Police, rescue and inspection crews search at night from the back of a car. They need a folding quadcopter with a stabilised night-camera head that two gloved hands can make ready without tools. Low-light, wide and thermal cameras and a laser rangefinder must look the same way. The craft must also sense obstacles ahead, behind, above and below in the dark.

The brand sells online and ships by parcel, so most returns will be bent, snapped or wrongly refitted parts. A broken propeller must be replaceable by hand, and one of the wrong hand must not fit. Crews already own chargers, so the battery's outside and its six-blade connector are fixed. Loudspeakers and spotlights mount on top of the nose, on two M3 threads 64 mm apart beside a USB-C socket.

The craft sells for about €7,000. The mechanical parts made for it should cost no more than €120 a craft, tools included.

| Need | Target or limit |
|---|---|
| Yearly volume | 12,000 |
| Mass with battery, no accessory | at most 1.9 kg |
| Accessory on top | 0.3 kg |
| Hover, no accessory | at least 36 min |
| Folded, propellers off | within 300 × 160 × 150 mm |
| Battery | 158.4 × 74.3 × 50.7 mm, 14.88 V |
| Camera head pitch | 90° down to 30° up |
| Hand load at the end of an open arm | 30 N |
| Weather | IP43, −20 to 50 °C |
| Drop in its parcel | 1 m, nothing broken |

## Design

## What the loads are

At 1.67 kg the craft weighs 16.3 N, so a rotor hovers at 4.1 N on average. With the accessory it weighs 19.3 N. I ask for 9.5 N from each rotor at full thrust: 38 N in all, about twice the loaded weight, for wind and hard turns.

The rough loads come from people. A hand pushing 30 N at a motor 160 mm from its hinge makes 4.8 N m, three times the 1.5 N m of full thrust. The stops are sized for the hand as well as for flight; toward folding, the hinge gives way first.

## Propellers sized for 36 minutes

Four cells of 8.07 Ah at 14.88 V store 120 Wh and fit the fixed battery. A 279 mm propeller needs about 21.5 W of ideal power at 4.1 N, or some 31 W at the shaft. With motor losses and electronics the craft draws about 190 W: 120 / 190 is 38 minutes. A 230 mm propeller would fold smaller, but raises the shaft power by a fifth. That means about 223 W and 32 minutes, so it loses.

At 4,200 to 4,600 rpm, 31 W is 0.065 to 0.07 N m. The accessory sits almost level with the front rotors, which then need about 0.11 N m. The 900 rpm/V motor gives 0.0106 N m per ampere: 0.125 N m continuously at 12 A, and 0.2 at 19 A. It drives the propeller directly, on two 4 × 8 × 3 mm bearings.

## Four arms beside one battery

Arms folded end to end along each side need 2 × 175 = 350 mm, and the limit is 300. Laid side by side they need 74 mm of battery plus four 30.6 mm motor seats, 196 mm against 160. So they stack. The front arms hinge 53 mm higher than the rear ones and fold aft above them.

The fold axes lean by 4.7° in front and 2.3° at the rear, so each foot drops as its arm opens. The craft stands 147 mm high and folds to 134.

## A hinge that gives way before it breaks

A screwed collar would hold an arm rigidly, but it can be forgotten, and a knock would go straight into the plastic. I use a bought cam cartridge in each knuckle. Keyed 3° short of its detent, it presses the open arm on a moulded stop with 0.6 N m. It lets go at 1.4 N m, against the 0.45 N m I allow for rotor drag and a hard turn. A knock in the folding direction therefore folds the arm at about 9 N.

The other way, the hand's 4.8 N m meets the stop about 8 mm from the axis: some 600 N, which I estimate at 48 MPa on the block, still to be tested. Each knuckle turns between an upper bearing and a screwed foot that holds the cartridge's key. At the rear, full thrust loads that pair with 1.56 N m / 17.5 mm = 89 N. The hand's push against the stop puts more on the upper bearing: 600 N × 15 / 17.5, about 500 N.

## One tub carries everything

Two half shells would put a joint between the front and rear hinges, which stand 53 mm apart in height. Instead a single PA6-GF30 moulding forms the battery tub, nose tray and shoulders. It needs slides for flanks and tail, draft on the tub walls and coves at most inside corners. Top cover and tail cap are PC-ABS.

The belly plate is die-cast, because the processor's 5 W and the radio's 2 W must leave through it. The processor's gap pad, 1.5 mm thick when squeezed and 88 mm² in area, costs about 14 K. A fan moves air over the plate. Magnesium would be lighter, but the mass limit leaves room for A380 aluminium, which suits the price.

## Holding the cameras still

All four sensors are bonded to one cast face, which keeps them in line. How parallel they look is to be measured after bonding. Three identical direct-drive motors turn yaw, roll and pitch; one design for all axes saves tools. Taking the head as 0.17 kg, reaching 200°/s in 0.1 s needs about 0.003 N m, and a balance error of 1 mm adds 0.002. Each motor gives 0.011 continuously. Geared servos would add backlash to the picture.

The gimbal hangs on four silicone dampers of 10 N/mm together. With 0.25 kg on them that is 32 Hz, less than half the hovering rotors' 70 to 77 Hz. Silicone also stays soft in the cold.

## Propellers that can't be swapped wrongly

Each propeller is pressed down against a spring and turned to lock. Clockwise feet span 50° at a radius of 7.9 mm; counter-clockwise ones span 38° at 8.6 mm. One is too wide for the other's window, the other too long. The blades pivot on shoulder screws, and spin straightens them.

## Leads that twist, not bend

A lead crossing a hinge beside its axis would be bent at every fold. Mine run up the axis through a hollow trunnion with a 4.4 mm bore. Folding twists them over 55 mm of free length in front and 95 mm at the rear, 2° per millimetre at most. The rear leads rise beside the battery behind film liners. The camera's leads pass through the gimbal's hollow shafts.

## Processes at 12,000 a year

Milled or laid-up arms would miss the cost aim, so arms, roots, legs and blades are moulded in glass-filled nylon. An arm is bonded to its root over a 22 mm spigot, because the slide that forms the hollow beam must leave at that end. Gimbal links are A380 castings, drilled in jigs and otherwise machined only where bearings or motors must line up. Motor bases and bell caps are turned from 6061. Lids, pads and dampers are pressed in rubber or silicone; liners are cut from film.

Motor windings, magnets, bearings, cartridges, cameras, radars, cells and fan are bought.

## Assembly and repair

Arms are finished on the bench, set between their ears and held by their feet. Vision bar and gimbal follow, then the deck with its boards, the top cover, main board and belly plate. Propellers and battery go on last. The belly plate comes off without disturbing the arms.

Legs are separate screwed pieces, since they hit the ground first. The gimbal guard has a slot for the catch of a separate travel cover, which isn't in the model yet.

## Against the brief

- **Volume:** not shown yet. The structure and the covers come from tools, whose cavities and cycle times must be worked out for 12,000 a year.
- **Cost:** not costed; parts and tools must be added up against €120 before release. Moulded structure, A380 castings and the shared gimbal motor serve it.
- **Mass:** met, 1.67 kg against 1.9.
- **Accessory:** met on torque, 0.11 N m against 0.125 continuous; the two threads stand 64 mm apart beside the USB-C socket, as asked, and their hold in the cover is to be tested.
- **Hover:** to be tested. On paper it is 38 minutes with the pack run empty, so 36 leave 5% of the charge. More reserve would take a larger propeller or less mass.
- **Folded size:** met, 264 × 139 × 134 mm against 300 × 160 × 150. Left on, the blades splay outward and make it about 220 mm wide.
- **Battery:** met in size, 158.4 × 74.3 × 50.7 mm, and voltage, 4 × 3.72 = 14.88 V. The six-blade socket must still be checked against the crews' chargers.
- **Camera pitch:** met, 135° down to 45° up against 90° and 30°.
- **Hand load:** missed in the folding direction, where the arm gives way at about 9 N, by design. I ask the buyer whether it may fold there; holding 30 N would take a lock released by hand, which the model doesn't have, and a knock would then go into the plastic. Against the stop, and up and down, the whole arm is to be worked out and tested with 30 N. Whether a front arm folds unharmed is to be tested with the rear arms open, since its leg then swings against the rear arm; if either breaks, the leg must be reshaped.
- **Weather:** to be tested. Mesh holes are 0.9 mm, but the shell seams are dry joints, which need a seal if spray gets in, and varnish on the boards isn't in the model yet. For −20 to 50 °C, the cells' output in the cold and the heat of motors and processor must be worked out.
- **Parcel drop:** to be tested with the travel cover on, once it and the parcel's padding are designed. Some creases inside the frame stay sharp and need watching; any that crack must get a cove.
- **Propeller change and handing:** met, by hand, and the wrong hand won't enter: a 50° foot meets a 42° window, an 8.6 mm one meets 8.1.
- **Ready in gloves:** arms, propellers and battery need no tools; to be tested with gloves on.
- **Obstacles in the dark:** radars look all four ways; their range is to be tested. The sides have cameras only.

Two more weak spots stay open, but not a third. Arm leads are soldered, so changing an arm needs an iron. The gimbal is screwed on, and comes off only after the belly plate and the top cover. Plugs would mend the first; whether the second may stay, I ask the buyer. The third would be a battery with one monitor and a plain fuse: a monitor that fails on the charger could let a cell overcharge and burn. So the pack's board also carries an independent protector that watches each cell. Its threshold must lie above the charger's end voltage and below the cell maker's limit. Past it, the protector melts the 60 A fuse with a heater inside the fuse; charging stops, and the pack is spent. Whether it opens in time is to be tested. The board carries 46 A at full thrust, against 13 A in the hover, and how hot it then gets is to be tested.

design.py (build123d, millimetres) builds the pieces and their assembly, and ends with product, the parts list, where each made piece names the folder of its shop programs. Its other words: bodies: what moves as one, the first standing still; joins: how the copies of a body hold; joints: a tree, each at 0 in the pose drawn; stops: copies that meet at the end of a range; springs: their two ends; cables: drawn only; order: each copy with the way it comes from, and how far; show: about six seconds of the product at work; yearly: how many are made in a year; spec: the ratings, loads, sizes and flows of such a product; drives: what moves each axis; tools: tool points with their payload; balances: it walks, flies, swims or balances. Part 1 of 5:

FILE: design.py
"""Folding enterprise quadcopter with a three-axis night gimbal. Nose toward -y, left side toward +x."""
import math
from functools import cache
from types import SimpleNamespace as Sizes

from build123d import *


# ---- Fuselage
WALL, COVE = 1.3, 0.65  # the cove rounds the inside corners of the mouldings
SHUT_OFF = 3  # lean of an edge along which a mould shuts steel on steel
NOSE_Y, NOSE_R, TAIL_Y, TAIL_R = -152.5, 85, 97.5, 75
SHELL_END = 85  # cover and rim end here, and the tail cap begins
SEAM_Z, NOSE_SEAM_Z, COVER_GATE_Y = 115, 127, -75.5
SEAM = [(-170, NOSE_SEAM_Z), (-138, NOSE_SEAM_Z), (-72, SEAM_Z), (120, SEAM_Z)]
RIM_Z, FLOOR_Z, DECK_Z = 34.5, 54, 108.5  # belly joint; battery floor and deck
BAY_HALF, BAY_Y = 27.5, -64.5  # gimbal bay between the cheeks
# y, half width at the seam, seam z, lower crease z, upper crease x and z, crown z, keel x and z
SKIN = [(-158, 39.5, 129, 131, 34, 133.5, 136.5, 35, 121), (-140, 42, 127, 130.5, 35, 134.5, 138.5, 37, 118.5),
        (-125, 44.2, 124.5, 129.5, 35.5, 135, 140, 38.5, 115.5), (-100, 44.8, 120, 127.5, 35.5, 135, 140.7, 39, 111),
        (-70, 44.7, 115.5, 125, 33.5, 134.3, 140.2, 33, 105.5), (-52, 41.8, 115, 126.5, 31.7, 133.6, 139, 31, 104),
        (-38, 38, 115, 128, 30.6, 133, 137.8, 30, 104), (0, 37.5, 115, 126.5, 29, 131.3, 134.3, 30, 104),
        (50, 36.5, 115, 122, 28.7, 126.3, 128.3, 29, 104), (102, 34.7, 115, 116.5, 28, 119.3, 120.8, 28, 104)]
# y, half width of the tub at the belly joint, at the floor and under the seam
TUB = [(-92, 29.8, 31.3, 34.7), (-62, 30.6, 31.8, 34.9), (-40, 31.8, 32.6, 34.5), (-8, 33.2, 33.5, 34.3), (36, 33.7, 34, 34.9), (104, 33.3, 33.6, 34.2)]
CHEEK = [(-61.8, 28), (-64.5, 55), (-74, 82), (-85, 114)]  # front edge of the tub: y, z
FRONT_EAR = [(30, -84), (44, -81.5, 3), (50.3, -75, 4), (50.3, -63, 4), (48, -58, 4), (42, -55, 3), (30, -52)]
REAR_EAR = [(30, 36), (48.7, 50.5, 5), (50, 58, 8), (48.8, 70, 8), (46, 80, 5), (30, 90.2)]
REAR_EAR_TOP = [(30, 44), (39.5, 47.5, 2), (40.5, 57, 3), (40, 67, 3), (38.5, 72, 2), (30, 75)]
EYE_X, EYE_Y, BARREL_D = 34.3, -146, 15  # front vision pair
REAR_EYE_X, REAR_EYE_Y, REAR_EYE_Z = 27.4, 91.5, 114
TOP_EYES = [(-15, 135.2), (75.5, 124.2)]  # y and seat z of the upward fisheyes
BELLY_EYES = [-29.5, 77]
BEACON_Y, BEACON_Z, PORT_Y, PORT_Z = -78, 140, -118, 145.5
TOP_NUT = (32, -115.5)
BAR_SCREW, NOSE_SCREW, WAIST_SCREW, TAIL_SCREW = (37.8, -139), (37, -117.5), (35.4, -12.7), (29.5, 76.5)
BAR_Y, BAR_Z, WAIST_Z, WAIST_WELL = (-141, -137), 121.3, 112.3, 10
DECK_SCREW = (22, -69)
LEDGE_HALF, LEDGE_Z, LEDGE_LEAN = 2.5, DECK_Z - 1.4, 2.2  # the tail screw's ledge; the core under it opens 2 mm on each side down to the floor, between two bosses
FOOT_SCREWS = [(36.3, -75.6), (36.3, -53.6)]
BELLY_SCREWS = [(26.3, -54), (28.6, -6), (29, 46), (28.3, 83.8)]
BOARD_SCREWS = [(18, -44), (18, 70)]
DAMPERS, DAMPER_Z, DAMPER_GROOVE = [(24, -126), (24, -98)], 118, 5.6
VENT_Z, VENTS, VENT_BACK, MESH = (45.7, 52.2), [(0.7, 11.8), (13.2, 24.3)], 89.5, (0.9, 1.3, 0.2)  # mesh: hole, pitch, thickness
DOOR_HALF, DOOR_Z, DOOR_T, DOOR_SEAT_Y = 23, (35.3, 44.7), 1.1, 95  # the recess takes a USB-C plug's 12.35 x 6.5 overmould
PORTS_HALF, PORTS_Z, DOOR_TETHER, LID_TETHER, TETHER_D, TETHER_PULL = 19, (36.4, 43.4), (20.9, 42), 7, 1.4, 7
REAR_FOOT_SCREWS, REAR_FOOT_Z, FOOT_SPIGOT = [(30.4, 55.3), (30.4, 69.4)], (31.9, 33.4), (3.2, 1)
DUCT_Y, DUCT_X, DUCT_TOP, DUCT_KNEE, DUCT_WINDOW, LINER_T = (50, 60, 66.9), 31.15, 106, 84, (58.5, 62.5), 0.25  # the rear leads' way up the tub's wall
RISER_RIBS, RISER_Y, RISER_Z = (13.9, 25.1), -62.15, (54.6, 96)  # the way up the front wall, ahead of the battery: flat lead between the inner ribs, loom and coaxes beside them
BEARING_Y, BEARING_TOP, BEARING_SCREW, BEARING_SCREW_Z, FOLD_STOP_Y = (53.4, 76.5), 54.1, (42.4, 60.5), 52.8, (54, 60)  # the plate in each rear shoulder
PILOT, CLEAR, BOSS = 1.6, 2.3, 4.4  # for 2 mm thread-forming screws
SMALL_PILOT, SMALL_CLEAR = 1.25, 1.8  # for 1.6 mm screws

# ---- Belly
BELLY_Z, PANEL_Z, BELLY_WALL, BELLY_SEAT_Z, DIE_DRAFT = 30, 29.2, 1.4, 32.6, 2
BELLY_RIM = [(30.6, -62, 1), (31.8, -40, 90), (33.2, -8, 90), (33.7, 41.5, 10), (50.3, 55.3, 4), (50.3, 78.3, 9), (0, 110.6, TAIL_R)]
BELLY_SOLE = [(23.5, -61.6, 1), (24, -40, 90), (25, -8, 90), (25.5, 42.5, 10), (49.2, 55.9, 3), (49.2, 77.7, 8), (0, 109.2, TAIL_R - 1)]
BELLY_PANEL = [(20.2, -41.6, 2), (20.4, 41, 3), (23, 44, 3), (23, 89, 3), (0, 96.2, 62)]
GRILLE_Y, GRILLE_Z, GRILLE_PITCH, FIN_X, FIN_PITCH = 1.3, 27, 2.85, 23, 3.35
LAMP_X, LAMP_Y, LAMP_Z, RADAR_Y, BELLY_NUT = 6.3, 31, 32.4, 51.8, (25.5, 30.5)
HINGE_COVER, COVER_SCREW = [(35.5, 48.6, 1.5), (48, 56.8, 2.5), (48, 76.3, 4), (35.5, 84.4, 1.5)], (44.3, 59.8)
COVER_GATE = (HINGE_COVER[0][0], 75.2)  # on the cover's inner edge
GUARD_HALF, GUARD_EAR, GUARD_Y, GUARD_SCREW = 22.4, 13.3, (-73.7, -43.4), (18.4, -50.2)
BELLY_MESH, MESH_FLOOR_Z, FIN_PAD_Z = (0.9, 1.1, 0.2), 30.7, 31.9  # square hole, pitch and thickness of the foil behind all the belly's openings, and its seats
CHIP_X, CHIP_Y, PEDESTAL_Z, GAP_PAD = 14.5, -31, 34, 2  # the pad is squeezed to 1.5

# ---- Boards: width, length, thickness
MAIN, MAIN_Y, MAIN_Z = (46, 143.5, 1.2), 22.25, 39.7
SENSOR_BOARD, SENSOR_Y, SENSOR_Z, SENSOR_SCREW, SENSOR_REST = (48, 32, 1.2), -73, 119, (17, -67.8), (21.5, -58.6)
DRIVER, DRIVER_Y, DRIVER_Z, DRIVER_SCREWS = (56, 66, 1.6), -22, 113.3, [(24.5, -51.5), (24.5, 7.5)]
GIMBAL_BOARD, GIMBAL_BOARD_Z, GIMBAL_BOARD_SCREW, GIMBAL_BOARD_WAY = (38, 40, 1), 126, (14.5, 0), 8
CAMERA_BOARD, CAMERA_BOARD_Y, CAMERA_BOARD_SCREW = (26, 34, 1), 18, (0, 13.5)
PACK_BOARD, PACK_BOARD_AT, PACK_BOARD_SCREW = (52, 32, 1.2), (-54, 75), (23, 0)
KEY_BOARD, KEY_BOARD_AT, KEY_BOARD_SCREW = (32, 28, 1), (88.5, 85), (12.5, -1)
LAMP_BOARD, LANDING_BOARD, LAMP_BOARD_R, MAIN_R, BOARD_R, BOARD_HOLE = (10, 7, 0.8), (37, 12, 1), 2.5, 10, 2, 2.2
LOOM_AT, MAIN_LOOM_AT, MAIN_FLEX_Y, COAX_AT, KEY_SOCKET = (13, 0), (0, -29), -38, (19, -19), (0, 0.5)  # sockets
USB_AT, CARD_AT = (-6.5, 94.7), (6.9, 94.9)  # the tail socket's mouth and the end of a card that is home, just behind the floor of the door's recess
SENSOR_SOCKETS = {"front left": (17, 12), "front radar": (6.5, 12), "gimbal": (-4, 12), "front right": (-17, 12), "usb": (5.5, 5.5), "beacon": (-5.5, 5.5),
                  "rear left": (17.5, -6), "top front": (6, -6), "top rear": (-6, -6), "rear right": (-17.5, -6), "top radar": (15, -12.4), "receiver": (5.2, -12.4), "inertial": (-5, -12.4), "rear radar": (-15, -12.4)}
GIMBAL_SOCKETS = {"yaw": (-12, -16.3), "roll": (0, -16.3), "pitch": (12, -16.3), "head": (-11.5, 16.3), "pack": (0, 16.3), "link": (12, 16.3)}
BELLY_SOCKETS = {"front fisheye": (18.2, -11), "fan": (-18.2, 8), "lamps": (-18.2, 45.5), "radar": (18.2, 52), "rear fisheye": (-18.2, 59)}
PLUG_SCREW, PLUG_Z, SUPPLY_AT, TAIL_CAP_SCREW = (10.5, -57.5), 99, (4, -52.2), (17.3, 113.5)
PHASE_X, PHASE_Y, PHASE_PITCH, PHASE_D, LAMP_PAD, SUPPLY_D, DATA_X = 25.6, (-39.5, -4.5), 5.8, 1.7, 11.5, 2.8, 9
CLAMPS, CLAMP = [(30.2, -52), (30.2, 22)], (3.8, 5, 8.6)  # they hold each arm's leads between the solder pads and the fold
GNSS_Y, GNSS_Z, GNSS_SCREW, UP_RADAR = 46, 118, 16, (20, 122)

PACK_LENGTH, PACK_WIDTH, PACK_HEIGHT, PACK_DRAFT = 158.4, 74.3, 50.7, 0.55
PACK_NOSE, PACK_Z = TAIL_Y - PACK_LENGTH, FLOOR_Z + 0.15
PACK_TOP, PACK_HALF, PACK_WING, PACK_SPLIT, PACK_WING_Z, PACK_WALL = PACK_Z + PACK_HEIGHT, 30.8, 34.1, 72, 78, 1.2
GUIDE_Y, GUIDE_Z, GUIDE_PLAY = (-53, 45), 96.5, 0.15  # the side rails that centre the pack
PACK_DATA, PACK_PROBE, PACK_KEY_LEAD = (1, 89.6), (22, 83), (19, 89.2)  # x and z of the pack board's thin leads
PACK_STEP = (-50, 95)  # y and z of the notch for the contacts
# The pack bottoms on its wings, 3.5 from the hooks, 0.5 after these have dropped. The plug stands 2 off, for the long mouldings' 0.9 of scatter; its cushion takes up the play
PACK_OVERTRAVEL, PLUG_GAP, CUSHION_T = 0.5, 2, 3
CELL, CELL_Y, CELL_TAB_X, CELL_PADS, PACK_LEAD, PACK_PLUS = (55, 103, 10.8), 11, 14, (63, 70.5, 78, 85.5), (7.2, 88), (22, 87)
PACK_FUSE, PACK_PROTECTOR = (-14.6, 87), (0, 75)  # x and z on the front of the pack board; the fuse stands between the plus leads
LATCH_Z, LATCH_CATCH, LATCH_TRAVEL, LATCH_Y, LATCH_BACK = 92, 68.5, 2, 78.5, 27.9
LATCH_BUTTON, LATCH_PLAY = (12.6, 14), 0.2  # button and slot taper toward the tail, where the cap's mould shuts off
GATE_WAY = (15, 0.65)  # width and height of the way that the pack's two gate marks take under the tail cap
SPRING_SEATS, SPRING_D, SPRING_WIRE, LATCH_PIN = (20, 35.5), 7, 0.6, (2.5, 66)
BUTTON_Z, BUTTON_D, GAUGE_Z, GAUGE_PITCH = 79, 14.4, 93.3, 6.3

# ---- Arms. Each is drawn folded and upright: x along it from the fold axis, +y outboard, z from the knuckle's underside.
FRONT = Sizes(hinge=(42, -65, 89.5), heading=90, hand=-1, swing=109.5, tilt=4.7, reach=159.5, beam_y=4.6, motor_y=12, half=7.6, end_half=7, seat_top=19.5,
              relief=13.5, tab=(129.5, 139.5, -6.4), lamp=0, screws=(90, 210, 330), through=1, leg_turn=0, key_turn=41, lead_z=10.7, lead_turn=(7.9, 2.5, 10.3),
              leg=[(-1.4, 2.6, -1, 11.4, 9), (-4, 3.3, -1.2, 10, 7.9), (-9, 2.9, -1.6, 9.2, 7.4), (-70.8, -9, -8, 5.1, 4.8)])
REAR = Sizes(hinge=(41, 69.5, 36.5), heading=-90, hand=1, swing=129.5, tilt=2.3, reach=164, beam_y=5, motor_y=12.6, half=6.1, end_half=5.9, seat_top=15.5,
             relief=27, tab=(99, 110, -7.4), lamp=13, screws=(73, 193, 313), through=3, leg_turn=13, key_turn=0, lead_z=11.1, lead_turn=(4.8, 4.9, 9.9),
             leg=[(-1.4, 6.3, 0, 8, 6.8), (-3.5, 7, 0, 7.1, 6.3), (-7, 7, 0, 6.7, 6.1), (-25.3, 6.7, 0, 5.1, 4.8)])
BEAM_Z, BEAM_MID, BEAM_TOP, BEAM_WALL, BEAM_LEAN = 3, 12, 19.5, 1.1, 2.5
ROOT_LENGTH, SPIGOT, NECK = 36, 22, (0.9, 5.7, 12)  # neck: its middle and half width at the fold axis, and its length
KNUCKLE_R, KNUCKLE_H, KNUCKLE_PLAY, KNUCKLE_TAPER, BARREL_DRAFT = 7.5, 14.1, 0.15, 5.2, 2.9
TRUNNION_D, TRUNNION_H, TRUNNION_BORE, LUG_R, LUG_ANGLE, LUG_H = 7.2, 2.4, 4.4, (5, 6.7), 50, 1.8  # the leads leave through the trunnion; the lug stops a folded front arm
CAM, CAM_R, CAM_SHAFT, KEY, KEY_R, KEY_SCREW = (10.3, 10.7, 8.4), 3.4, 4, (11, 7, 4.3), 1.5, 3.1  # hinge cartridge: its case, and its shaft's key with a tapped hole
CAM_OPEN = 177  # case to key on every open arm: 3 deg short of the detent, on the cam's flank, which presses the arm on its stop
FOOT_Z, CAP_Z = 85.5, 82.5
SEAT_D, SEAT_BORE, MOTOR_PCD, FLANGE_T, PAD_T = 30.6, 27.6, 21, 1.5, 1.5
LENS, LENS_Z, LENS_X = (11, 7), 7.9, (12, 16.8)
SIDE_SCREW_ANGLE, SIDE_SCREW_Z = -50, 8

# ---- Rotor motors, z from the seat's rim
BASE_D, BASE_T, TUBE_D, TUBE_H, STATOR_Z, BEARING_D = 25.6, 2.5, 10.5, 9, 2.4, 8
BEARING_SEAT = 7.99  # N7
WIRE_HOLE, SLEEVE = (9, 45), (3.7, 4.5, 4)  # radius, and angle past the second screw; bore, diameter and length of the leads' sleeve
SHAFT_D, SHAFT_Z, COLLAR_D, CLIP_Z, CLIP_GROOVE, LEAD_IN = 4, (-4.8, 23), 5.4, -3.7, 3.2, 0.3
COLLAR_Z, SHAFT_WASHER = 10, (4.1, 5.4, 0.1, 0.6)  # wave washer: bore, diameter, thickness, free height; it preloads the bearings
BELL_D, BELL_BORE, BELL_Z, BELL_FACE, BELL_BOSS, BELL_TOP, BELL_HUB = 29, 27, 11, 13, 16, 17, 20
BELL_VENTS = (11.7, 2.5)  # radius and diameter
# Twist lock: the hub is pressed down 0.7, turned
LOCK_BORE, LOCK_FOOT, LOCK_POCKET, LOCK_LAND, LOCK_SCREW = 13.3, (14.2, 15.8), 0.6, 12, (8.3, 15.1)
LOCK_FEET = {1: (38, 8.6), -1: (50, 7.9)}  # by sense of rotation: angle and radius of a foot; neither passes the other's window
LOCK_SPRING, LOCK_SPRING_Z = (9.4, 0.7), (13.4, 19)  # diameter and wire; its seats
PROP_R, PIVOT_X, PIVOT_D, BLADE_Z, BLADE_T = 139.5, 8, 3, 22.25, 3.2
BLADE_PLAY, BLADE_SWING = 0.2, (-114, 108)  # a folding blade swings until it meets its hub
BLADE_WASHER, BLADE_RECESS, SHOULDER, NUT_Z = (3.2, 6, 0.1, 0.85), 0.35, 5.5, 18.1  # the curved washer presses a blade flat on its hub
HUB_Z, PLATE_Z = 19, BLADE_Z + BLADE_T / 2 + BLADE_PLAY
# radius, trailing and leading edge in plan, their heights, thickness, thickness of the tail and of the round nose, camber. The tail is as thin as the mould fills
BLADE = [(9, -3.7, 3.7, 0, 0, 3.1, 2.8, 2.6, 0), (15, -3.7, 4.2, 0, 0.1, 3, 2.2, 2.2, 0), (19.5, -4.6, 7.3, -0.8, 0.9, 2.8, 1, 1.4, 0.2), (25, -7.6, 11, -2.8, 1.5, 2.4, 0.85, 1.1, 0.6),
         (31.5, -11.4, 12.2, -5.5, 1.8, 2.1, 0.85, 1, 1.1), (39, -13, 12.6, -6.6, 1.8, 1.9, 0.85, 1, 1.4), (48, -12.3, 13.2, -6.2, 1.8, 1.8, 0.85, 1, 1.4), (69, -9.4, 14, -4.4, 1.8, 1.6, 0.75, 0.9, 1.3),
         (90, -6.3, 15, -2.8, 1.8, 1.45, 0.7, 0.85, 1.2), (111, -3.4, 15.5, -1.5, 1.8, 1.3, 0.7, 0.85, 1), (121, -2.7, 14.4, -1, 1.7, 1.25, 0.7, 0.85, 0.8), (129, -2.4, 10.5, -0.6, 1.3, 1.15, 0.7, 0.85, 0.6),
         (PROP_R, -2.4, 2.5, -0.1, 0.5, 1, 0.7, 0.85, 0.2)]
# name, arm, side, sense of rotation seen from above, angle of the blades to the arm
ROTORS = [("front left", FRONT, 1, -1, 78.5), ("front right", FRONT, -1, 1, -83), ("rear left", REAR, 1, 1, -81.5), ("rear right", REAR, -1, -1, 83)]

# ---- Gimbal, from the point where pitch and roll cross
HEAD_AT, YAW_Y, ROLL_RISE = (0, -125, 56), -116, 15
HEAD, HEAD_R, HEAD_Y, HEAD_SEAM, HEAD_WALL, HEAD_SCREW = 56, 7, (-24, 26), -17, 1.4, 22.3
NIGHT_LENS, WIDE_LENS, THERMAL_LENS, RANGER = (-10.5, -11, 17), (14.5, -13, 10), (-10.5, 12.5, 14), (10.5, 13, 21, 12)
YOKE_IN, YOKE_OUT, YOKE_BAR, YOKE_HALF, HUB_D, RECESS_D, LINK_T, CAP_T = 28.4, 34.8, (35.8, 41.5), 7, 23, 18, 1.9, 1.2
GIMBAL_D, GIMBAL_H, GIMBAL_SHAFT, GIMBAL_BORE, BASE_PCD, ROTOR_PCD = 22, 10.2, 5, 3, 17, 14  # one motor for all three axes
GIMBAL_BEARING, GIMBAL_BOSS, GIMBAL_TUBE, GIMBAL_SHOULDER, GIMBAL_END = (9, 3), 13, 11, 7.8, -4.1  # its bearings stand 7.3 apart, in a boss that passes through the link
THIRDS = (90, 210, 330)
YAW_LINK_Z, YAW_FACE_Z, ROLL_T = 46, 54, 2.9
PITCH_PIN, PITCH_PIN_AT, ROLL_PIN, ROLL_PIN_AT, PIN_FIT = (2, 5), (6.8, 150), (3, 16), 14.2, 0.02  # hard stops: the pins, and where they stand from their axes
LINER, LEAD_BUSH = (2.4, 2.96, 16.5), (1.2, 1.96, 6)  # bore, diameter and length of the bushes in a motor's shaft and base
PILOT_DEPTH, IDLER_SEAT, IDLER_FLANGE, IDLER_FLOAT = 1.2, 22.5, (24, 0.8), 0.3  # the pilot bush in a rotor's face; the idler hub's seat and shoulder; the idler pin's room in the yoke
ROLL_CAP, ROLL_CAP_WALL, ROLL_CAP_SWEEP = (5.1, 5.2, 27), 1, 48.9  # its depth, the half width and reach of its tongue; its back stays this near the yaw axis, clear of the bay's wall as the dampers rock
SKIRT_SEAL_Z, SKIRT_SEAL_T = (109.5, 119.5), 4
MOUNT_Z, MOUNT_T = HEAD_AT[2] + YAW_FACE_Z + GIMBAL_H, 1.8


# ---- Shapes that many pieces use
def tan(degrees):
    return math.tan(math.radians(degrees))


def polar(r, degrees):
    return r * math.cos(math.radians(degrees)), r * math.sin(math.radians(degrees))


def cut(*tools):
    add(list(tools), mode=Mode.SUBTRACT)


def keep(tool):
    add(tool, mode=Mode.INTERSECT)


def both(*solids):
    """The solids and their mirror images in the centre plane."""
    return [*solids, *(s.mirror(Plane.YZ) for s in solids)]


def paired(points):
    return [(side * p[0], *p[1:]) for p in points for side in (1, -1)]


def whole(half):
    """A symmetric outline from its +x half."""
    return [*half, *((-p[0], *p[1:]) for p in reversed(half) if p[0])]


def rod(a, b, d, end=None):
    a, b = Vector(a), Vector(b)
    plane, length = Plane(a, z_dir=b - a), (b - a).length
    return Solid.make_cylinder(d / 2, length, plane) if end in (None, d) else Solid.make_cone(d / 2, end / 2, length, plane)


def post(x, y, z0, z1, d, draft=0):
    """A round boss or hole, d across at z0, that narrows toward z1."""
    return rod((x, y, z0), (x, y, z1), d, d - 2 * abs(z1 - z0) * tan(draft))


def rooted(x, y, z0, z1, d, draft):
    """A boss that stands on a wall's face at z0, with a cove round its root."""
    r, into = d / 2, math.copysign(0.3, z0 - z1)
    face = z0 + into / 15
    return turned([(0, z0 + into), (r + COVE, z0 + into), (r + COVE, face), (r, face, COVE), (r - abs(z1 - face) * tan(draft), z1), (0, z1)], x, y)


def turned(profile, x=0, y=0):
    """A solid of revolution about an upright axis, from corners (r, z[, radius])."""
    return Solid.revolve(Face(outline(profile, 0, "y")), 360, Axis.Z).moved(Pos(x, y))


def inset(points, by):
    """The polygon with each side moved inward; corner radii follow."""
    corners, out = [Vector(p[0], p[1]) for p in points], []
    sense = math.copysign(1, sum(a.cross(b).Z for a, b in zip(corners, corners[1:] + corners[:1])))
    for k, p in enumerate(points):
        u, v = (corners[k] - corners[k - 1]).normalized(), (corners[(k + 1) % len(points)] - corners[k]).normalized()
        q = corners[k] + Vector(-u.Y - v.Y, u.X + v.X) * (sense * by / (1 + u.dot(v)))
        out.append((q.X, q.Y, max(p[2] - by * math.copysign(1, sense * u.cross(v).Z), 0.1)) if len(p) > 2 else (q.X, q.Y))
    return out


def spot(u, v, w, axis):
    return Vector({"x": (w, u, v), "y": (u, w, v), "z": (u, v, w)}[axis])


def outline(points, level, axis="z", crown=None):
    """A closed wire square to the axis, from corners (u, v[, radius]). crown: the number of a corner through which an arc joins its neighbours."""
    corners, runs, edges = [spot(p[0], p[1], level, axis) for p in points], [], []
    for k, p in enumerate(points):
        here = corners[k]
        if len(p) < 3:
            runs.append([here])
            continue
        u, v = (corners[k - 1] - here).normalized(), (corners[(k + 1) % len(points)] - here).normalized()
        half = math.acos(u.dot(v)) / 2
        runs.append([here + u * (p[2] / math.tan(half)), here + (u + v).normalized() * (p[2] / math.sin(half) - p[2]), here + v * (p[2] / math.tan(half))])
    if crown:
        runs[crown - 1:crown + 2] = [corners[crown - 1:crown + 2]]
    for run, following in zip(runs, runs[1:] + runs[:1]):
        if len(run) == 3:
            edges.append(Edge.make_three_point_arc(*run))
        if (following[0] - run[-1]).length > 1e-6:
            edges.append(Edge.make_line(run[-1], following[0]))
    return Wire(edges)


def stack(levels, axis="z"):
    """A solid ruled through outlines: (level, corners), ..."""
    return Solid.make_loft([outline(points, level, axis) for level, points in levels], ruled=True)


def prism(points, a, b, draft=0, axis="z"):
    """The outline at a, drawn along the axis to b and narrowing on the way."""
    if not draft:
        return Solid.extrude(Face(outline(points, a, axis)), spot(0, 0, b - a, axis))
    return stack([(a, points), (b, inset(points, abs(b - a) * tan(draft)))], axis)


def rect(u0, u1, v0, v1, r=0):
    return [(u, v, r) if r else (u, v) for u, v in ((u0, v0), (u1, v0), (u1, v1), (u0, v1))]


def centred(u, v, width, length, r=0):
    return rect(u - width / 2, u + width / 2, v - length / 2, v + length / 2, r)


def block(x0, x1, y0, y1, z0, z1, r=0, draft=0):
    return prism(rect(x0, x1, y0, y1, r), z0, z1, draft)


def sector(r0, r1, start, angle, z0, z1, draft=0):
    lean = (z1 - z0) * tan(draft)
    return Solid.revolve(Face(outline([(r0, z0), (r1, z0), (r1 - lean, z1), (r0 + lean, z1)], 0, "y")), angle, Axis.Z).moved(Rot(0, 0, start))


def row_at(rows, s):
    """The sizes at station s, on curves through the rows that never overshoot them."""
    rates = [[(v - u) / (b[0] - a[0]) for u, v in zip(a, b)] for a, b in zip(rows, rows[1:])]
    slopes = [rates[0], *([2 * p * q / (p + q) if p * q > 0 else 0 for p, q in zip(a, b)] for a, b in zip(rates, rates[1:])), rates[-1]]
    k = min(max(sum(r[0] <= s for r in rows) - 1, 0), len(rows) - 2)
    h = rows[k + 1][0] - rows[k][0]
    t = (s - rows[k][0]) / h
    return [(1 + 2 * t) * (1 - t) ** 2 * a + t * (1 - t) ** 2 * h * p + t * t * (3 - 2 * t) * b + t * t * (t - 1) * h * q
            for a, b, p, q in zip(rows[k], rows[k + 1], slopes[k], slopes[k + 1])]


def flowing(rows, section, count):
    """A smooth solid through sections at even stations."""
    first, last = rows[0][0], rows[-1][0]
    return Solid.make_loft([section(*row_at(rows, first + (last - first) * k / (count - 1))) for k in range(count)])


def arched(points, level, axis):
    """A polygon whose middle corner is the crown of an arc."""
    return outline(points, level, axis, len(points) // 2)


def eased(points, *which):
    """A symmetric outline in which these corners, and their mirror images, are rounded with the wall's thickness."""
    return [(*p, WALL) if min(k, len(points) - 1 - k) in which else p for k, p in enumerate(points)]


def mirrored(piece, plane=Plane.XZ):
    with BuildPart() as other:
        add(piece)
        mirror(about=plane, mode=Mode.REPLACE)
    return other.part


def lies_at(edge, level, axis="z"):
    return all(abs(tuple(edge @ t)["xyz".index(axis)] - level) < 0.001 for t in (0, 0.3, 0.6, 1))


def coved(room, end, r=COVE):
    """A hollow that is rounded along the rim of the end that looks that way, so that it leaves a cove in its piece."""
    solid = room.solid()
    floor = [face.edges() for face in solid.faces() if face.normal_at().dot(Vector(end)) > 0.7]
    return solid.fillet(r, [edge for edge in solid.edges() if sum(edge in edges for edges in floor) == 1])


def facing(point, direction):
    """A place whose +z points that way."""
    return Plane(point, z_dir=direction).location


def drilled(holes):
    """Through holes at their finished size: (start, direction, diameter, depth), ..."""
    return [rod(at, Vector(at) + Vector(along) * depth, d) for at, along, d, depth in holes]


def circle_of(pcd, angles, z):
    return [(*polar(pcd / 2, a), z) for a in angles]


UP, DOWN, AFT, FORE, LEFT, RIGHT = (0, 0, 1), (0, 0, -1), (0, 1, 0), (0, -1, 0), (1, 0, 0), (-1, 0, 0)


# ---- Where the arms stand. side: 1 left, -1 right
def leaning(arm, hand=1, most=90):
    """The knuckle in its arm's frame: the fold axis leans, so that the foot drops as the arm opens."""
    about = hand * (180 + arm.swing / 2)
    return Rot(0, 0, about) * Rot(hand * min(arm.tilt, most), 0, 0) * Rot(0, 0, -about)


def fold_place(arm, side=1):
    x, y, z = arm.hinge
    return Pos(side * x, y, z) * Rot(0, 0, arm.heading) * leaning(arm, arm.hand * side)


def root_place(arm, side):
    return fold_place(arm, side) * Rot(0, 0, arm.hand * side * arm.swing)


def arm_place(arm, side):
    return root_place(arm, side) * leaning(arm, arm.hand * side).inverse()


def seat_place(arm, side, z=BEAM_Z):
    return arm_place(arm, side) * Pos(arm.reach, arm.hand * side * arm.motor_y, z)


def key_place(arm, side=1):
    """The hinge cartridge's shaft; +x points to the tapped hole in its key."""
    return fold_place(arm, side) * Rot(0, 0, side * arm.key_turn)


def case_turn(arm):
    """How far the cartridge's case is turned in its root."""
    return CAM_OPEN - arm.swing - arm.key_turn


def cap_screw_place(side=1):
    """The seat of the screw that draws a front cartridge's key into its taper."""
    return key_place(FRONT, side) * Pos(KEY_SCREW, 0, -KNUCKLE_PLAY - KEY[2] - 1.2)


def pack_half(y):
    return PACK_HALF - (PACK_SPLIT - y) * tan(PACK_DRAFT)


# ---- Skins of the fuselage
@cache
def cover_skin(wall=0):
    def section(y, half, seam, crease, top_x, top_z, crown, *keel):
        side = lambda z: (half - (z - seam) * tan(2), z)
        points = inset(whole([side(108 - 3 * wall), side(crease), (top_x, top_z), (0, crown)]), wall)
        return arched(eased(points, 1) if wall == WALL else points, y, "y")
    return flowing(SKIN, section, 22)


@cache
def hull_skin(wall=0):
    def section(y, half, seam, crease, top_x, top_z, crown, keel_x, keel_z):
        side = lambda z: (half + (z - seam) * tan(2), z)
        return outline(inset(whole([(keel_x, keel_z), side((seam + keel_z) / 2 + (y > -90) * min((y + 90) / 20, 1)), side(134 + 3 * wall)]), wall), y, "y")
    return flowing(SKIN, section, 22)


def nose(wall=0):
    """The round of the nose, about an upright axis."""
    r = NOSE_R - wall
    head = turned([(0, 100), (r - 26, 100), (r - 0.5, 120 + wall / 2, 5 - wall), (r, NOSE_SEAM_Z), (r - 0.5, 134 - wall / 2, 6 - wall), (r - 36, 150 - wall), (0, 150 - wall)], 0, NOSE_Y + NOSE_R)
    return head.fuse(block(-60, 60, -118, 130, 90, 160))


def tail(wall=0, draft=0.6):
    """The round of the tail; its size holds at the battery floor."""
    r = TAIL_R - wall
    return post(0, TAIL_Y - TAIL_R, 20, 130, 2 * (r - (FLOOR_Z - 20) * tan(draft)), -draft).fuse(block(-60, 60, -170, 60, 20, 130))


def over_seam(lift=0):
    return prism([*((y, z + lift) for y, z in SEAM), (SEAM[-1][0], 190), (SEAM[0][0], 190)], -90, 90, axis="x")


def eye_barrel(d=BARREL_D, start=EYE_Y, end=-133):
    return rod((EYE_X, start, NOSE_SEAM_Z), (EYE_X, end, NOSE_SEAM_Z), d)


def eye_seat():
    """Room for a front camera, its trim ring and the end of the bar behind them."""
    return [eye_barrel(13.1, EYE_Y - 3, EYE_Y + 1.6), eye_barrel(12.2, EYE_Y, -132)]


def tub_skin():
    return flowing(TUB, lambda y, rim, floor, top: outline(whole([(rim, RIM_Z), (floor, FLOOR_Z - 1), (top, 113)]), y, "y"), 8)


def cheeks(wall=0):
    return prism([*((y + wall, z) for y, z in CHEEK), (CHEEK[-1][0] + wall, 140), (120, 140), (120, CHEEK[0][1])], -60, 60, axis="x")


def gimbal_bay(wall=0):
    return prism(rect(-BAY_HALF - wall, BAY_HALF + wall, -120, BAY_Y + wall + 0.3, 2 + wall), 25, 125, 0.6)


@cache
def upper_room(wall=WALL):
    """The inside of the frame above the battery floor."""
    cove = [COVE] if wall == WALL else []
    tub = flowing(TUB, lambda y, rim, floor, top: outline(whole([(floor - wall - 0.1, FLOOR_Z - WALL + wall, *cove), (top - wall + 0.3, 118)]), y, "y"), 8)
    return ((tub & cheeks(wall)) & tail(wall)).cut(gimbal_bay(wall) & block(-50, 50, -130, 0, 0, 110)).fuse(hull_skin(wall) & nose(wall))


def lower_room():
    skirt = flowing(TUB, lambda y, rim, floor, top: outline(whole([(rim - WALL + 0.1, RIM_Z - 4), (rim - WALL - 0.2, FLOOR_Z - WALL, COVE)]), y, "y"), 8)
    return (skirt & tail(WALL + 0.4, -0.6)) & block(-50, 50, -61, 120, 30, 56, draft=0.6)


def under_knuckle(arm, z):
    """All that lies below the level z of a left knuckle."""
    return block(-45, 45, -45, 45, z - 30, z).moved(fold_place(arm))


def trunnion_socket(arm, depth):
    return post(0, 0, KNUCKLE_H, KNUCKLE_H + depth, TRUNNION_D + 0.2, 5).moved(fold_place(arm))


def lug_groove():
    """One end stops the folded front arm, the other lies past the open stop."""
    sweep = FRONT.swing + 3
    return sector(LUG_R[0] - 0.25, LUG_R[1] + 0.25, 180 - LUG_ANGLE / 2 - sweep, LUG_ANGLE + sweep, KNUCKLE_H - 1, KNUCKLE_H + LUG_H + 0.3).moved(fold_place(FRONT))


def open_stop(arm, plan, top, bottom):
    """The block under an ear that the open root's flank bears on: 30 N at the motor is 620 N here, 48 MPa."""
    start, end = sum(NECK[:2]), arm.beam_y + arm.half + 0.1
    flank = lambda x, z: (x, arm.hand * (start + (end - start) * x / NECK[2] - (z - BEAM_MID) * tan(BEAM_LEAN) + 0.02))
    beyond = stack([(z, [flank(-8, z), flank(18, z), (18, arm.hand * 40), (-8, arm.hand * 40)]) for z in (2, 22)]).moved(arm_place(arm, 1))
    x, y, _ = (fold_place(arm) * Pos(0, 0, BEAM_MID)).position
    return (prism(plan, top, bottom, 1.5) & beyond).cut(post(x, y, bottom - 1, top + 1, 2 * KNUCKLE_R + 0.8, 1))


def front_ear():
    crest = [(30, -80), (41.5, -78, 2), (43.5, -74, 3), (43.3, -64, 3), (42, -60, 3), (39, -57, 2), (30, -55)]
    ear = stack([(101, inset(FRONT_EAR, 0.15)), (106, FRONT_EAR), (111.5, crest)])
    stop = open_stop(FRONT, [(33, -71.2), (50, -71.2), (50, -74.9, 3.8), (44.6, -80.6, 2.8), (33, -78.4)], 104.5, 98.6)
    return ear.cut(under_knuckle(FRONT, KNUCKLE_H + KNUCKLE_PLAY)).fuse(stop)


def front_ear_pocket(by=0):
    """Cores the ear, and the open stop under it, inside the ear's skin."""
    return block(30 - by, 41.6 + by, -77.8 - by, -59.4 + by, 116 + by, 108 - by, 2 + by, 1).fuse(block(30 - by, 42.4 + by, -69.6 - by, -62.4 + by, 116 + by, 107.2 - by, 1.5 + by, 1),
        block(38.8 - by, 41.6 + by, -77.4 - by, -74.2 + by, 116 + by, 102.5 - by, 1.2 + by, 0.7), post(*FOOT_SCREWS[0], 109, 98.8 - by, 2.8 + 2 * by, 0.7))


def front_lead_way(by=0):
    """From the trunnion's socket up into the ear's pocket, under a roof that follows the skin."""
    x, y, z = (fold_place(FRONT) * Pos(0, 0, KNUCKLE_H + TRUNNION_H)).position
    return post(x - 0.2, y, z - 0.5, 113, TRUNNION_BORE + 1.2 + 2 * by, SHUT_OFF) & prism([(36, 100), (48, 100), (48, 105.5 + by), (42.4, 110.8 + by), (36, 110.8 + by)], y - 5, y + 5, axis="y")


def shoulder_room(play=0):
    return stack([(44, inset(REAR_EAR, 1.5 + play)), (52, inset(REAR_EAR, 1.8 + play)), (62.5, inset(REAR_EAR_TOP, 1.1 + play))])


def shoulder_hollow(front, back, play=0):
    return shoulder_room(3 * play) & block(34.3 + play, 60, front + play, back - 2 * play, 46, 66, draft=0.6)


def rear_ear():
    """The rear shoulder: a shell, open below. Its walls and a rib hold the bearing plate all round."""
    ear = stack([(48, inset(REAR_EAR, 0.15)), (52.5, REAR_EAR), (64, REAR_EAR_TOP)])
    pocket = shoulder_hollow(*BEARING_Y).cut(post(*BEARING_SCREW, BEARING_TOP, 66, 3.8, -0.6))
    pilot = post(*BEARING_SCREW, BEARING_TOP, BEARING_TOP + 4.5, SMALL_PILOT + 0.05, 0.55)
    stop = open_stop(REAR, [(33, 76.6), (44, 76.6), (44, 81), (33, 88)], 52, 46.3)
    ear = ear.cut(pocket, pilot, shoulder_hollow(30, BEARING_Y[0] - WALL), under_knuckle(REAR, KNUCKLE_H + KNUCKLE_PLAY)).fuse(stop)
    return ear.cut(prism([(34.5, 78.1, 0.8), (37, 78.1, 1), (40.5, 81, 0.8), (34.5, 84.6, 0.8)], 45, 60, 0.6) & shoulder_room())


def duct_face(z):
    return DUCT_X + (z - FLOOR_Z) * tan(0.55)


def duct_ribs():
    """Two ribs flank the rear leads and carry their liner; a ramp behind them turns the pack's nose away from it."""
    front, upper, lower = DUCT_Y
    rib = lambda y0, y1, top: stack([(z, rect(duct_face(z), 33.2 + (z - FLOOR_Z) * tan(1.1), y0 + lean, y1 - lean)) for z in (FLOOR_Z - 0.5, top) for lean in [(z - FLOOR_Z) * tan(0.55)]])
    ramp = stack([(z, [(duct_face(z) - LINER_T - 0.05, lower + 1.4 + lean), (duct_face(z) - LINER_T - 0.05, lower + 2.4), (duct_face(z) + 0.4, lower + 6.4), (33.3, lower + 6.4), (33.3, lower + 1.4 + lean)])
                  for z in (FLOOR_Z - 0.5, PACK_WING_Z - 1) for lean in [(z - FLOOR_Z) * tan(0.55)]])
    return [rib(front - 1.9, front, DUCT_TOP), rib(lower, lower + 1.9, DUCT_KNEE), ramp]


def riser_face(z):
    return RISER_Y - (z - FLOOR_Z) * tan(0.6)

def riser_ribs():
    """They carry the liner that shuts the rising leads off from the pack's nose."""
    return [stack([(z, rect(x - half, x + half, riser_face(z) - 1.6, riser_face(z))) for z, half in ((49.5, 0.8), (RISER_Z[1], 0.35))]) for x in RISER_RIBS]


def duct_recess():
    return stack([(z, rect(32, 32.95 + (z - FLOOR_Z) * tan(1.15), DUCT_Y[0] - lean, DUCT_Y[2] + lean)) for z in (FLOOR_Z, 116) for lean in [(z - FLOOR_Z) * tan(0.55)]])


def duct_window(by=0):
    """The core forms it, up through the floor, behind the shoulder's skin. Above the floor its three free sides lean, where the mould shuts off."""
    top = DUCT_WINDOW[1] + by
    lean = (top - FLOOR_Z) * (tan(SHUT_OFF) - tan(0.6))
    section = lambda z, more=0: (z, inset(rect(DUCT_X - by + more, 36 + by, DUCT_WINDOW[0] - by + more, DUCT_Y[2] + by - more), (z - 45) * tan(0.6)))
    return stack([section(45), section(FLOOR_Z), section(top, lean)])


def rear_knuckle_notches():
    """Room for the knuckle and for the foot's tab, and the core's way up to the duct's window, which the bearing plate's apron shuts."""
    return [block(33.2, 36, 66, 77, 30, 51.3, draft=0.6), block(28, 36, 52, 72.6, 30, 38, draft=0.6) & under_knuckle(REAR, 0.1),
            block(28, 36, DUCT_WINDOW[0] - 0.2, DUCT_Y[2] + 0.2, 30, 51.3, draft=0.6)]


def frame_side_windows():
    """What the left slide of the mould forms: latch window and battery notch."""
    return [prism(rect(LATCH_CATCH - 5, LATCH_CATCH, LATCH_Z - 4.5, LATCH_Z + 4.5), 31.5, 60, -0.6, "x"),
            prism(rect(PACK_SPLIT - PACK_OVERTRAVEL, 110, PACK_WING_Z - 0.3, PACK_TOP + 0.3, 0.6), PACK_HALF - 0.3, 60, -0.6, "x")]


def door_seat(depth=0):
    """All that lies ahead of the floor of the door's recess, or so much deeper. The floor is flat in the middle, where the plugs go."""
    return tail(DOOR_T + depth) & block(-60, 60, 60, DOOR_SEAT_Y - depth, 25, 60, draft=-0.6 * bool(depth))


def door_outline(by=0):
    return prism(inset(rect(-DOOR_HALF, DOOR_HALF, *DOOR_Z, 1.8), by), TAIL_Y + 1, 86, 0.6, "y")


def port_window(by=0):
    return prism(inset(rect(-PORTS_HALF, PORTS_HALF, *PORTS_Z, 1.2), by), DOOR_SEAT_Y + 1, 86, 0.6, "y")


def frame_tail_windows():
    vents = [prism(rect(a, b, *VENT_Z, 1.2), TAIL_Y + 1, 86, 0.6, "y") for a, b in VENTS]
    (x, z), end = DOOR_TETHER, VENTS[-1][1]
    flare = stack([(92.3, rect(end - 4, end - 0.2, VENT_Z[0] + 0.3, VENT_Z[1] - 0.3, 0.9)), (93, rect(end - 4.1, end + 2.8, VENT_Z[0] - 0.3, VENT_Z[1] + 0.3, 1.2)), (TAIL_Y, rect(end - 4.2, end + 2.9, VENT_Z[0] - 0.4, VENT_Z[1] + 0.4, 1.2))], "y")
    return [*both(*vents, flare), door_outline().cut(door_seat()), port_window(), rod((x, TAIL_Y, z), (x, 88, z), TETHER_D + 0.4, TETHER_D + 0.2)]


def tail_lining():
    """Thickens the wall behind the door's recess, and makes ducts of the vents."""
    half = VENTS[-1][1] + 1.1
    lining = block(-half, half, 86, 110, RIM_Z, FLOOR_Z - 1, draft=-0.6).cut(tail(DOOR_T + 1.3, -0.6) & block(-60, 60, 60, DOOR_SEAT_Y - 1.1, RIM_Z - 1, 60, draft=0.6))
    return lining.fuse(block(-half, half, VENT_BACK, 110, VENT_Z[0] - 1.1, FLOOR_Z - 1, draft=-0.6)) & tail(0.6)


def under_ledge(z, x0, x1, more=0):
    half = LEDGE_HALF + (LEDGE_Z - z) * tan(LEDGE_LEAN) + more
    return rect(x0, x1, TAIL_SCREW[1] - half, TAIL_SCREW[1] + half)


def tail_screw_way():
    """The core, and later the driver, reach the ledge through the battery floor. Above the floor its three free sides lean, where the mould shuts off."""
    inner, outer = TAIL_SCREW[0] - 2.8, TAIL_SCREW[0] + 2.15
    foot = under_ledge(FLOOR_Z, inner - (LEDGE_Z - FLOOR_Z) * tan(SHUT_OFF), outer + 0.55)
    return stack([(RIM_Z - 1, inset(foot, -0.21)), (FLOOR_Z, foot), (LEDGE_Z, under_ledge(LEDGE_Z, inner, outer))])


@cache
def seam_tongue(play=0):
    """Stands on the frame's rim in a rebate of the cover: it locates the cover and turns rain back"""
    strip = flowing(SKIN, lambda y, half, seam, *_: outline(rect(half - WALL - 0.6, half - 0.72 + play, seam - 1, seam + 1.2 + 2 * play), y, "y"), 22)
    return both(*(strip & block(0, 60, a - 2 * play, b + 2 * play, 100, 140) for a, b in ((-130, COVER_GATE_Y - 3), (COVER_GATE_Y + 3, WAIST_SCREW[1] - 4), (WAIST_SCREW[1] + 4, SHELL_END - 3))))


def foot_spigots(arm, play=0):
    """The ends of the two screw posts enter the hinge's foot, and take the detent's torque and the thrust's shear"""
    d, depth = FOOT_SPIGOT
    return [post(x, y, arm.hinge[2] + 2, arm.hinge[2] - 4, d + play, 0.6).cut(under_knuckle(arm, -KNUCKLE_PLAY - depth - play)) for x, y in (FOOT_SCREWS if arm is FRONT else REAR_FOOT_SCREWS)]


def foot_webs():
    """They tie both posts of a front hinge to the tub's wall, down to the foot; the forward one ends at the cheek's edge"""
    return [(block(32.8, x, y - 2, y + 2, 106, 85, draft=0.6) & cheeks()).cut(under_knuckle(FRONT, -KNUCKLE_PLAY)) for x, y in FOOT_SCREWS]


def frame_screw_wells():
    """Counterbores of the screws that enter from below."""
    return [post(*BAR_SCREW, 120, 112, 3.5, -1), post(*NOSE_SCREW, 118, 108, 4.1, -1), block(WAIST_SCREW[0] - 1.7, 44, WAIST_SCREW[1] - 1.7, WAIST_SCREW[1] + 1.7, WAIST_Z, WAIST_Z - WAIST_WELL, 1.6)]


@cache
def make_frame():
    """Middle body: battery tub, nose tray, four shoulders. PA6-GF30."""
    with BuildPart() as frame:
        add(((tub_skin() & cheeks()) & tail()).cut(gimbal_bay()))
        add(((hull_skin() & nose()) & block(-60, 60, -170, SHELL_END, 90, 160)).fuse(*both(eye_barrel())).cut(over_seam()))
        add(both(front_ear(), rear_ear(), *(post(x, y, 106, 85, BOSS + 0.2, 0.6).cut(under_knuckle(FRONT, -KNUCKLE_PLAY)) for x, y in FOOT_SCREWS), *foot_spigots(FRONT), *foot_webs()))
        add(seam_tongue())
        cut(upper_room(), lower_room(), *both(*eye_seat(), front_ear_pocket()))
        add(both(stack([(z, under_ledge(z, *span)) for z, span in ((FLOOR_Z - 0.5, (31.4, 33.2)), (LEDGE_Z, (31.5, 34.6)))])))
        add([tail_lining(), *both(*duct_ribs())])
        # Battery mouth and knuckle notches
        cut(block(-PACK_HALF - 0.4, PACK_HALF + 0.4, 80, 110, FLOOR_Z, 120, draft=-0.6), block(-50, 50, SHELL_END, 110, 100, 130))
        cut(*both(*frame_side_windows(), *rear_knuckle_notches(), duct_recess(), duct_window()), *frame_tail_windows())
        # Bosses of the upper side
        x, y = WAIST_SCREW
        add(both(post(*BAR_SCREW, 119.6, BAR_Z, 5, 1), post(*BAR_SCREW, 116, 119.6, 5.2, 1) & hull_skin(WALL / 2), post(*NOSE_SCREW, 112, 119.5, 6.7, 1) & hull_skin(WALL / 2), post(*DECK_SCREW, 106, DECK_Z, BOSS + 0.6, 1), post(*DECK_SCREW, 106, 102.2, BOSS + 0.6, 1),
                 stack([(FLOOR_Z - 0.5, rect(x - 3.6, 32.9, y - 3.6, y + 3.6)), (107, rect(x - 3.02, 33.6, y - 3.02, y + 3.02)), (110.6, rect(x - 2.98, 36.7, y - 2.98, y + 2.98)), (SEAM_Z, rect(x - 2.9, 36.9, y - 2.9, y + 2.9))]),
                 prism([(PACK_NOSE + 6, FLOOR_Z - 0.5), (PACK_NOSE + 6, FLOOR_Z + (PACK_SPLIT - PACK_NOSE - 6) * tan(PACK_DRAFT)), (PACK_SPLIT, FLOOR_Z), (PACK_SPLIT, FLOOR_Z - 0.5)], 22.4, 23.6, axis="x"),
                 prism(under_ledge(LEDGE_Z, TAIL_SCREW[0] - 2.8, 34.6), LEDGE_Z, DECK_Z),
                 *(turned([(0, 108), (4.05, 108), (3.9, DAMPER_Z), (2.1, DAMPER_Z), (2.04, DAMPER_Z + 6), (0, DAMPER_Z + 6)], x, y) & hull_skin(WALL / 2) for x, y in DAMPERS)))
        # Bosses of the lower side
        add(both(*(rooted(x, y, FLOOR_Z - WALL, BELLY_SEAT_Z + 1.4, BOSS + 0.4, 0.6) for x, y in BELLY_SCREWS),
                 *(block(x, row_at(TUB, y)[1] - 0.8, y - 1.3, y + 1.3, FLOOR_Z - 1, RIM_Z + 1, draft=0.6) for x, y in BELLY_SCREWS),
                 *(rooted(x, y, FLOOR_Z - WALL, MAIN_Z, BOSS + 0.3, 0.6) for x, y in BOARD_SCREWS),
                 *(post(x, y, FLOOR_Z - 1, 33, BOSS + 0.3, 0.6).cut(under_knuckle(REAR, -KNUCKLE_PLAY)) for x, y in REAR_FOOT_SCREWS), *foot_spigots(REAR)))
        cut(*both(*frame_screw_wells(), trunnion_socket(FRONT, TRUNNION_H + 0.3), lug_groove(), front_lead_way(),
                  post(*BAR_SCREW, 119, 122, SMALL_CLEAR), block(35, 39.9, BAR_Y[0] - 0.1, BAR_Y[1] + 0.1, BAR_Z, 128), post(*NOSE_SCREW, 117, 121, CLEAR), post(*WAIST_SCREW, 110, 116, SMALL_CLEAR), post(*TAIL_SCREW, 106, 110, CLEAR),
                  post(*DECK_SCREW, 110, 103.2, PILOT + 0.1, 0.55), tail_screw_way(),
                  *(post(x, y, 86, 97, PILOT + 0.12, 0.55) for x, y in FOOT_SCREWS), *(post(x, y, 34, 51, PILOT + 0.16, 0.55) for x, y in REAR_FOOT_SCREWS),
                  *(post(x, y, DAMPER_Z + 7, DAMPER_Z - 0.5, PILOT) for x, y in DAMPERS),
                  post(*DAMPERS[1], 106, DAMPER_Z - 1.8, 5, 1),
                  *(post(x, y, 33, 42.5, PILOT + 0.1, 0.55) for x, y in BELLY_SCREWS), *(post(x, y, FLOOR_Z + 1, 45.3, 2.4, 0.6) for x, y in BELLY_SCREWS),
                  *(post(x, y, 39, 46.5, PILOT + 0.08, 0.55) for x, y in BOARD_SCREWS), *(post(x, y, FLOOR_Z + 1, 48.3, 2.4, 0.6) for x, y in BOARD_SCREWS)))
        # Opening for the yaw motor; cable way through the floor
        cut(post(0, YAW_Y, 100, 125, 33, -1), block(-RISER_RIBS[1], RISER_RIBS[1], -62.9, -57, 50, 56, 0.5))
        add(both(*riser_ribs()))
    return frame.part


def cover_bosses():
    """x, y and foot of the cover's screw bosses, with their pilots."""
    return [(*NOSE_SCREW, 119.5, PILOT), (*WAIST_SCREW, SEAM_Z, SMALL_PILOT), (*TAIL_SCREW, DECK_Z + WALL, PILOT)]


@cache
def make_top_cover():
    with BuildPart() as cover:
        add((cover_skin() & nose()) & block(-60, 60, -170, SHELL_END, 90, 160))
        add(both(eye_barrel()))
        keep(over_seam())
        # Plinth of the accessory port, and the fin that guards the rear fisheye
        add(stack([(138, centred(0, PORT_Y, 19, 28, 9.4)), (141.5, centred(0, PORT_Y, 15.4, 24.4, 7.6)), (PORT_Z, centred(0, PORT_Y, 12.6, 21.6, 6.2))]))
        cut(cover_skin(WALL) & nose(WALL), *both(*eye_seat()), coved(block(-4.9, 4.9, PORT_Y - 9.4, PORT_Y + 9.4, 136, PORT_Z - WALL, 4.8, 1), UP))
        add(prism([(SHELL_END - 1.6, 122.6), (SHELL_END - 1.6, 124), (89.5, 129, 0.8), (91, 128.6, 0.6), (91.5, 122.7), (SHELL_END, 123.3), (SHELL_END, 122.6)], -0.9, 0.9, axis="x"))
        cut(*seam_tongue(0.1))
        inside = cover_skin(WALL / 2)
        add(both(*(post(x, y, foot, 140, 2 * pilot + 1, -0.6) & inside.fuse(block(-50, 50, -130, 90, 100, 114)) for x, y, foot, pilot in cover_bosses()),
                 post(*TOP_NUT, 129.5, 142, 6.6, -1) & inside))
        add([post(0, y, z - 2.3, z + 5, 17.4, -1) & inside for y, z in [*TOP_EYES, (BEACON_Y, BEACON_Z)]])
        cut(*both(*(post(x, y, foot - 1, foot + depth, pilot + 0.1, 0.55) for (x, y, foot, pilot), depth in zip(cover_bosses(), (10, 7.5, 7.5))), post(*TOP_NUT, 145, 130.7, 4)))
        cut(*(turned([(0, z - 4), (5.3, z - 4), (5.3, z - 1), (7.6, z - 1), (7.62, z - 0.1), (8.8, z + 1.6), (8.9, z + 6), (0, z + 6)], 0, y) for y, z in [*TOP_EYES, (BEACON_Y, BEACON_Z)]))
        cut(prism(centred(0, PORT_Y, 3.36, 9.04, 1.6), 140, 150), post(0, PORT_Y + LID_TETHER, 140, 150, TETHER_D + 0.3))
        # Nail notch under the lid's edge
        cut(prism([(PORT_Y - 9.5, PORT_Z), (PORT_Y - 13, PORT_Z), (PORT_Y - 13, PORT_Z - 1.6)], -2.5, 2.5, axis="x"))
    return cover.part


def tail_round(wall=0):
    """The tail leans in above the battery's button."""
    r = TAIL_R - wall
    return turned([(0, 40), (r, 40), (r, 84, 200), (r - 1.2, 105, 100), (r - 3.8, 130), (0, 130)], 0, TAIL_Y - TAIL_R)


def rear_eye(d, start, end, draft=0):
    return rod((REAR_EYE_X, start, REAR_EYE_Z), (REAR_EYE_X, end, REAR_EYE_Z), d, d + 2 * (end - start) * tan(draft))


def tail_cap_shell(wall=0):
    half, crown = row_at(SKIN, SHELL_END)[1], row_at(SKIN, SHELL_END)[6]
    section = inset(whole([(half - 0.9, PACK_TOP + 0.3), (half, 111), (half, 117.8), (28, 121.4), (0, crown)]), wall)
    return Solid.make_loft([arched(inset(section, (y - SHELL_END) * tan(6 if y > SHELL_END else 0) / 2), y, "y") for y in (SHELL_END - wall, 100)], ruled=True)


def tail_cap_room(wall=WALL):
    return tail_cap_shell(wall) & tail_round(wall)


def tail_cap_hollow():
    """The room between the two camera sleeves."""
    r, half = TAIL_R - WALL, REAR_EYE_X - 2
    back = turned([(0, 105), (r - 1.2, 105), (r - 3.8, 130), (0, 130)], 0, TAIL_Y - TAIL_R)
    return coved((tail_cap_shell(WALL) & back) & block(-half, half, 80, 100, 100, 130), AFT)


@cache
def make_tail_cap():
    """Housing of the rear vision pair and the rear radar."""
    x, z = TAIL_CAP_SCREW
    with BuildPart() as cap:
        add(tail_cap_room(0))
        add(both(rear_eye(BARREL_D + 0.4, SHELL_END, REAR_EYE_Y, -0.9)))
        cut(tail_cap_hollow(), prism(centred(0, PACK_TOP - 1, GATE_WAY[0], 2 * (GATE_WAY[1] + 1), COVE), SHELL_END, 100, -0.6, "y"))
        # Camera sleeves and screw bosses, webbed to each other and to the wall; ribs for the radar
        fittings = [rear_eye(BARREL_D - 0.9, SHELL_END, 94, 0.9), rod((x, 94.5, z), (x, 88, z), 4.1, 3.92), prism(centred(10, z, 1.3, 9), 95, 91, 1, "y"),
                    prism(rect(x + 1, x + 4.6, z - 1.4, z + 1.6), 94, SHELL_END, 1, "y"), prism(rect(REAR_EYE_X - 3, 40, 104, 124), 94, SHELL_END, 1, "y")]
        add(both(rod((x, 88, z), (x, SHELL_END - 1, z), 3.92, 3.8), *(s & tail_cap_room(WALL / 2) for s in fittings)))
        cut(*both(rear_eye(13.06, REAR_EYE_Y - 1.6, 100, 0.7), rear_eye(10.86, REAR_EYE_Y - 5, 100, 0.7), rear_eye(7.1, 80, 100), rod((x, 83, z), (x, 90.5, z), SMALL_PILOT + 0.1, SMALL_PILOT - 0.05)))
    return cap.part


@cache
def make_deck():
    """Board tray over the battery."""
    top = DECK_Z + WALL
    plan = [(25.5, -72, 2), (26.5, -55.2, 1.5), (32.2, -54.8, 1), (32.2, 47, 1.5), (28, 49, 1.5), (28, 60, 1.5), (32, 64, 1.5), (32, 80, 1), (22, SHELL_END - 1, 1)]
    x, z = TAIL_CAP_SCREW
    with BuildPart() as deck:
        add(block(-40, 40, -80, 90, DECK_Z, top))
        # Rails that hold the battery down
        add(both(prism([(-48, DECK_Z + 0.5), (-48, PACK_TOP + 0.15 - (PACK_SPLIT + 48) * tan(PACK_DRAFT)), (PACK_SPLIT, PACK_TOP + 0.15), (PACK_SPLIT, DECK_Z + 0.5)], 18.9, 20.1, axis="x")
                 & block(18.85, 20.15, -48, PACK_SPLIT, DECK_Z + 0.5, 100, draft=1.5)))
        # Side rails that centre it; its own taper leads it in. With the ribs they keep the deck's first mode well above the rotors' 117 Hz
        inner = [(pack_half(y) + GUIDE_PLAY, y) for y in GUIDE_Y]
        add(both(prism([*inner, *((x + 1.45, y) for x, y in inner[::-1])], DECK_Z, GUIDE_Z, 0.55), block(25.4, 26.7, 12, 78, top - 0.5, top + 2, draft=1),
                 block(23.4, 24.6, 30, 80, DECK_Z, PACK_TOP + 0.6, draft=1)))
        add([block(-pack_half(y) - 0.6, pack_half(y) + 0.6, y - 0.6, y + 0.6, DECK_Z, PACK_TOP + 0.2, draft=1) for y in (-47, -19, 9, 32)])
        add(both(post(*SENSOR_SCREW, top - 0.5, SENSOR_Z, BOSS + 0.4, 1), post(*SENSOR_REST, top - 0.5, SENSOR_Z, 3, 1)))
        add(both(*(post(*p, top - 0.5, DRIVER_Z, BOSS + 0.2, 1) for p in DRIVER_SCREWS), post(GNSS_SCREW, GNSS_Y, top - 0.5, GNSS_Z, 4, 0.8),
                 block(14.2, 15.8, UP_RADAR[0] - 6, UP_RADAR[0] + 6, top - 0.5, UP_RADAR[1], draft=0.8)))
        # Coves at the roots of all ribs and posts; then the outline, the windows, and the lugs for the tail cap
        fillet([e for e in deck.edges() if abs(e.center().X) < 35 and -75 < e.center().Y < SHELL_END and (lies_at(e, DECK_Z) or lies_at(e, top))], COVE)
        keep(prism(whole(plan), DECK_Z, 130, 1).fuse(prism(whole(plan), DECK_Z, GUIDE_Z - 1, 0.55)))
        cut(*(block(-14, 14, y0, y1, 100, 112, 3) for y0, y1 in ((-44, -22), (-16, 6), (66, 78))), block(-20, 20, -64, -61, 100, 112, 1))
        add(both(block(x - 3.6, x + 3.6, SHELL_END - 2.4, SHELL_END - 1, top - 0.5, z + 2.4, draft=0.5)))
        cut(*both(*(post(*p, DRIVER_Z, DECK_Z - 1, PILOT) for p in DRIVER_SCREWS), post(GNSS_SCREW, GNSS_Y, GNSS_Z, GNSS_Z - 6, SMALL_PILOT), post(*SENSOR_SCREW, SENSOR_Z, top, PILOT + 0.1, 0.55),
                  *(post(*p, 100, 112, CLEAR) for p in (DECK_SCREW, TAIL_SCREW, PLUG_SCREW)), post(*SUPPLY_AT, 100, 112, SUPPLY_D + 0.8),
                  prism([(x - 0.9, z - 0.9, 0.85), (x + 0.9, z - 0.9, 0.85), (x + 1, z + 4), (x - 1, z + 4)], 80, 86, axis="y")))
    return deck.part
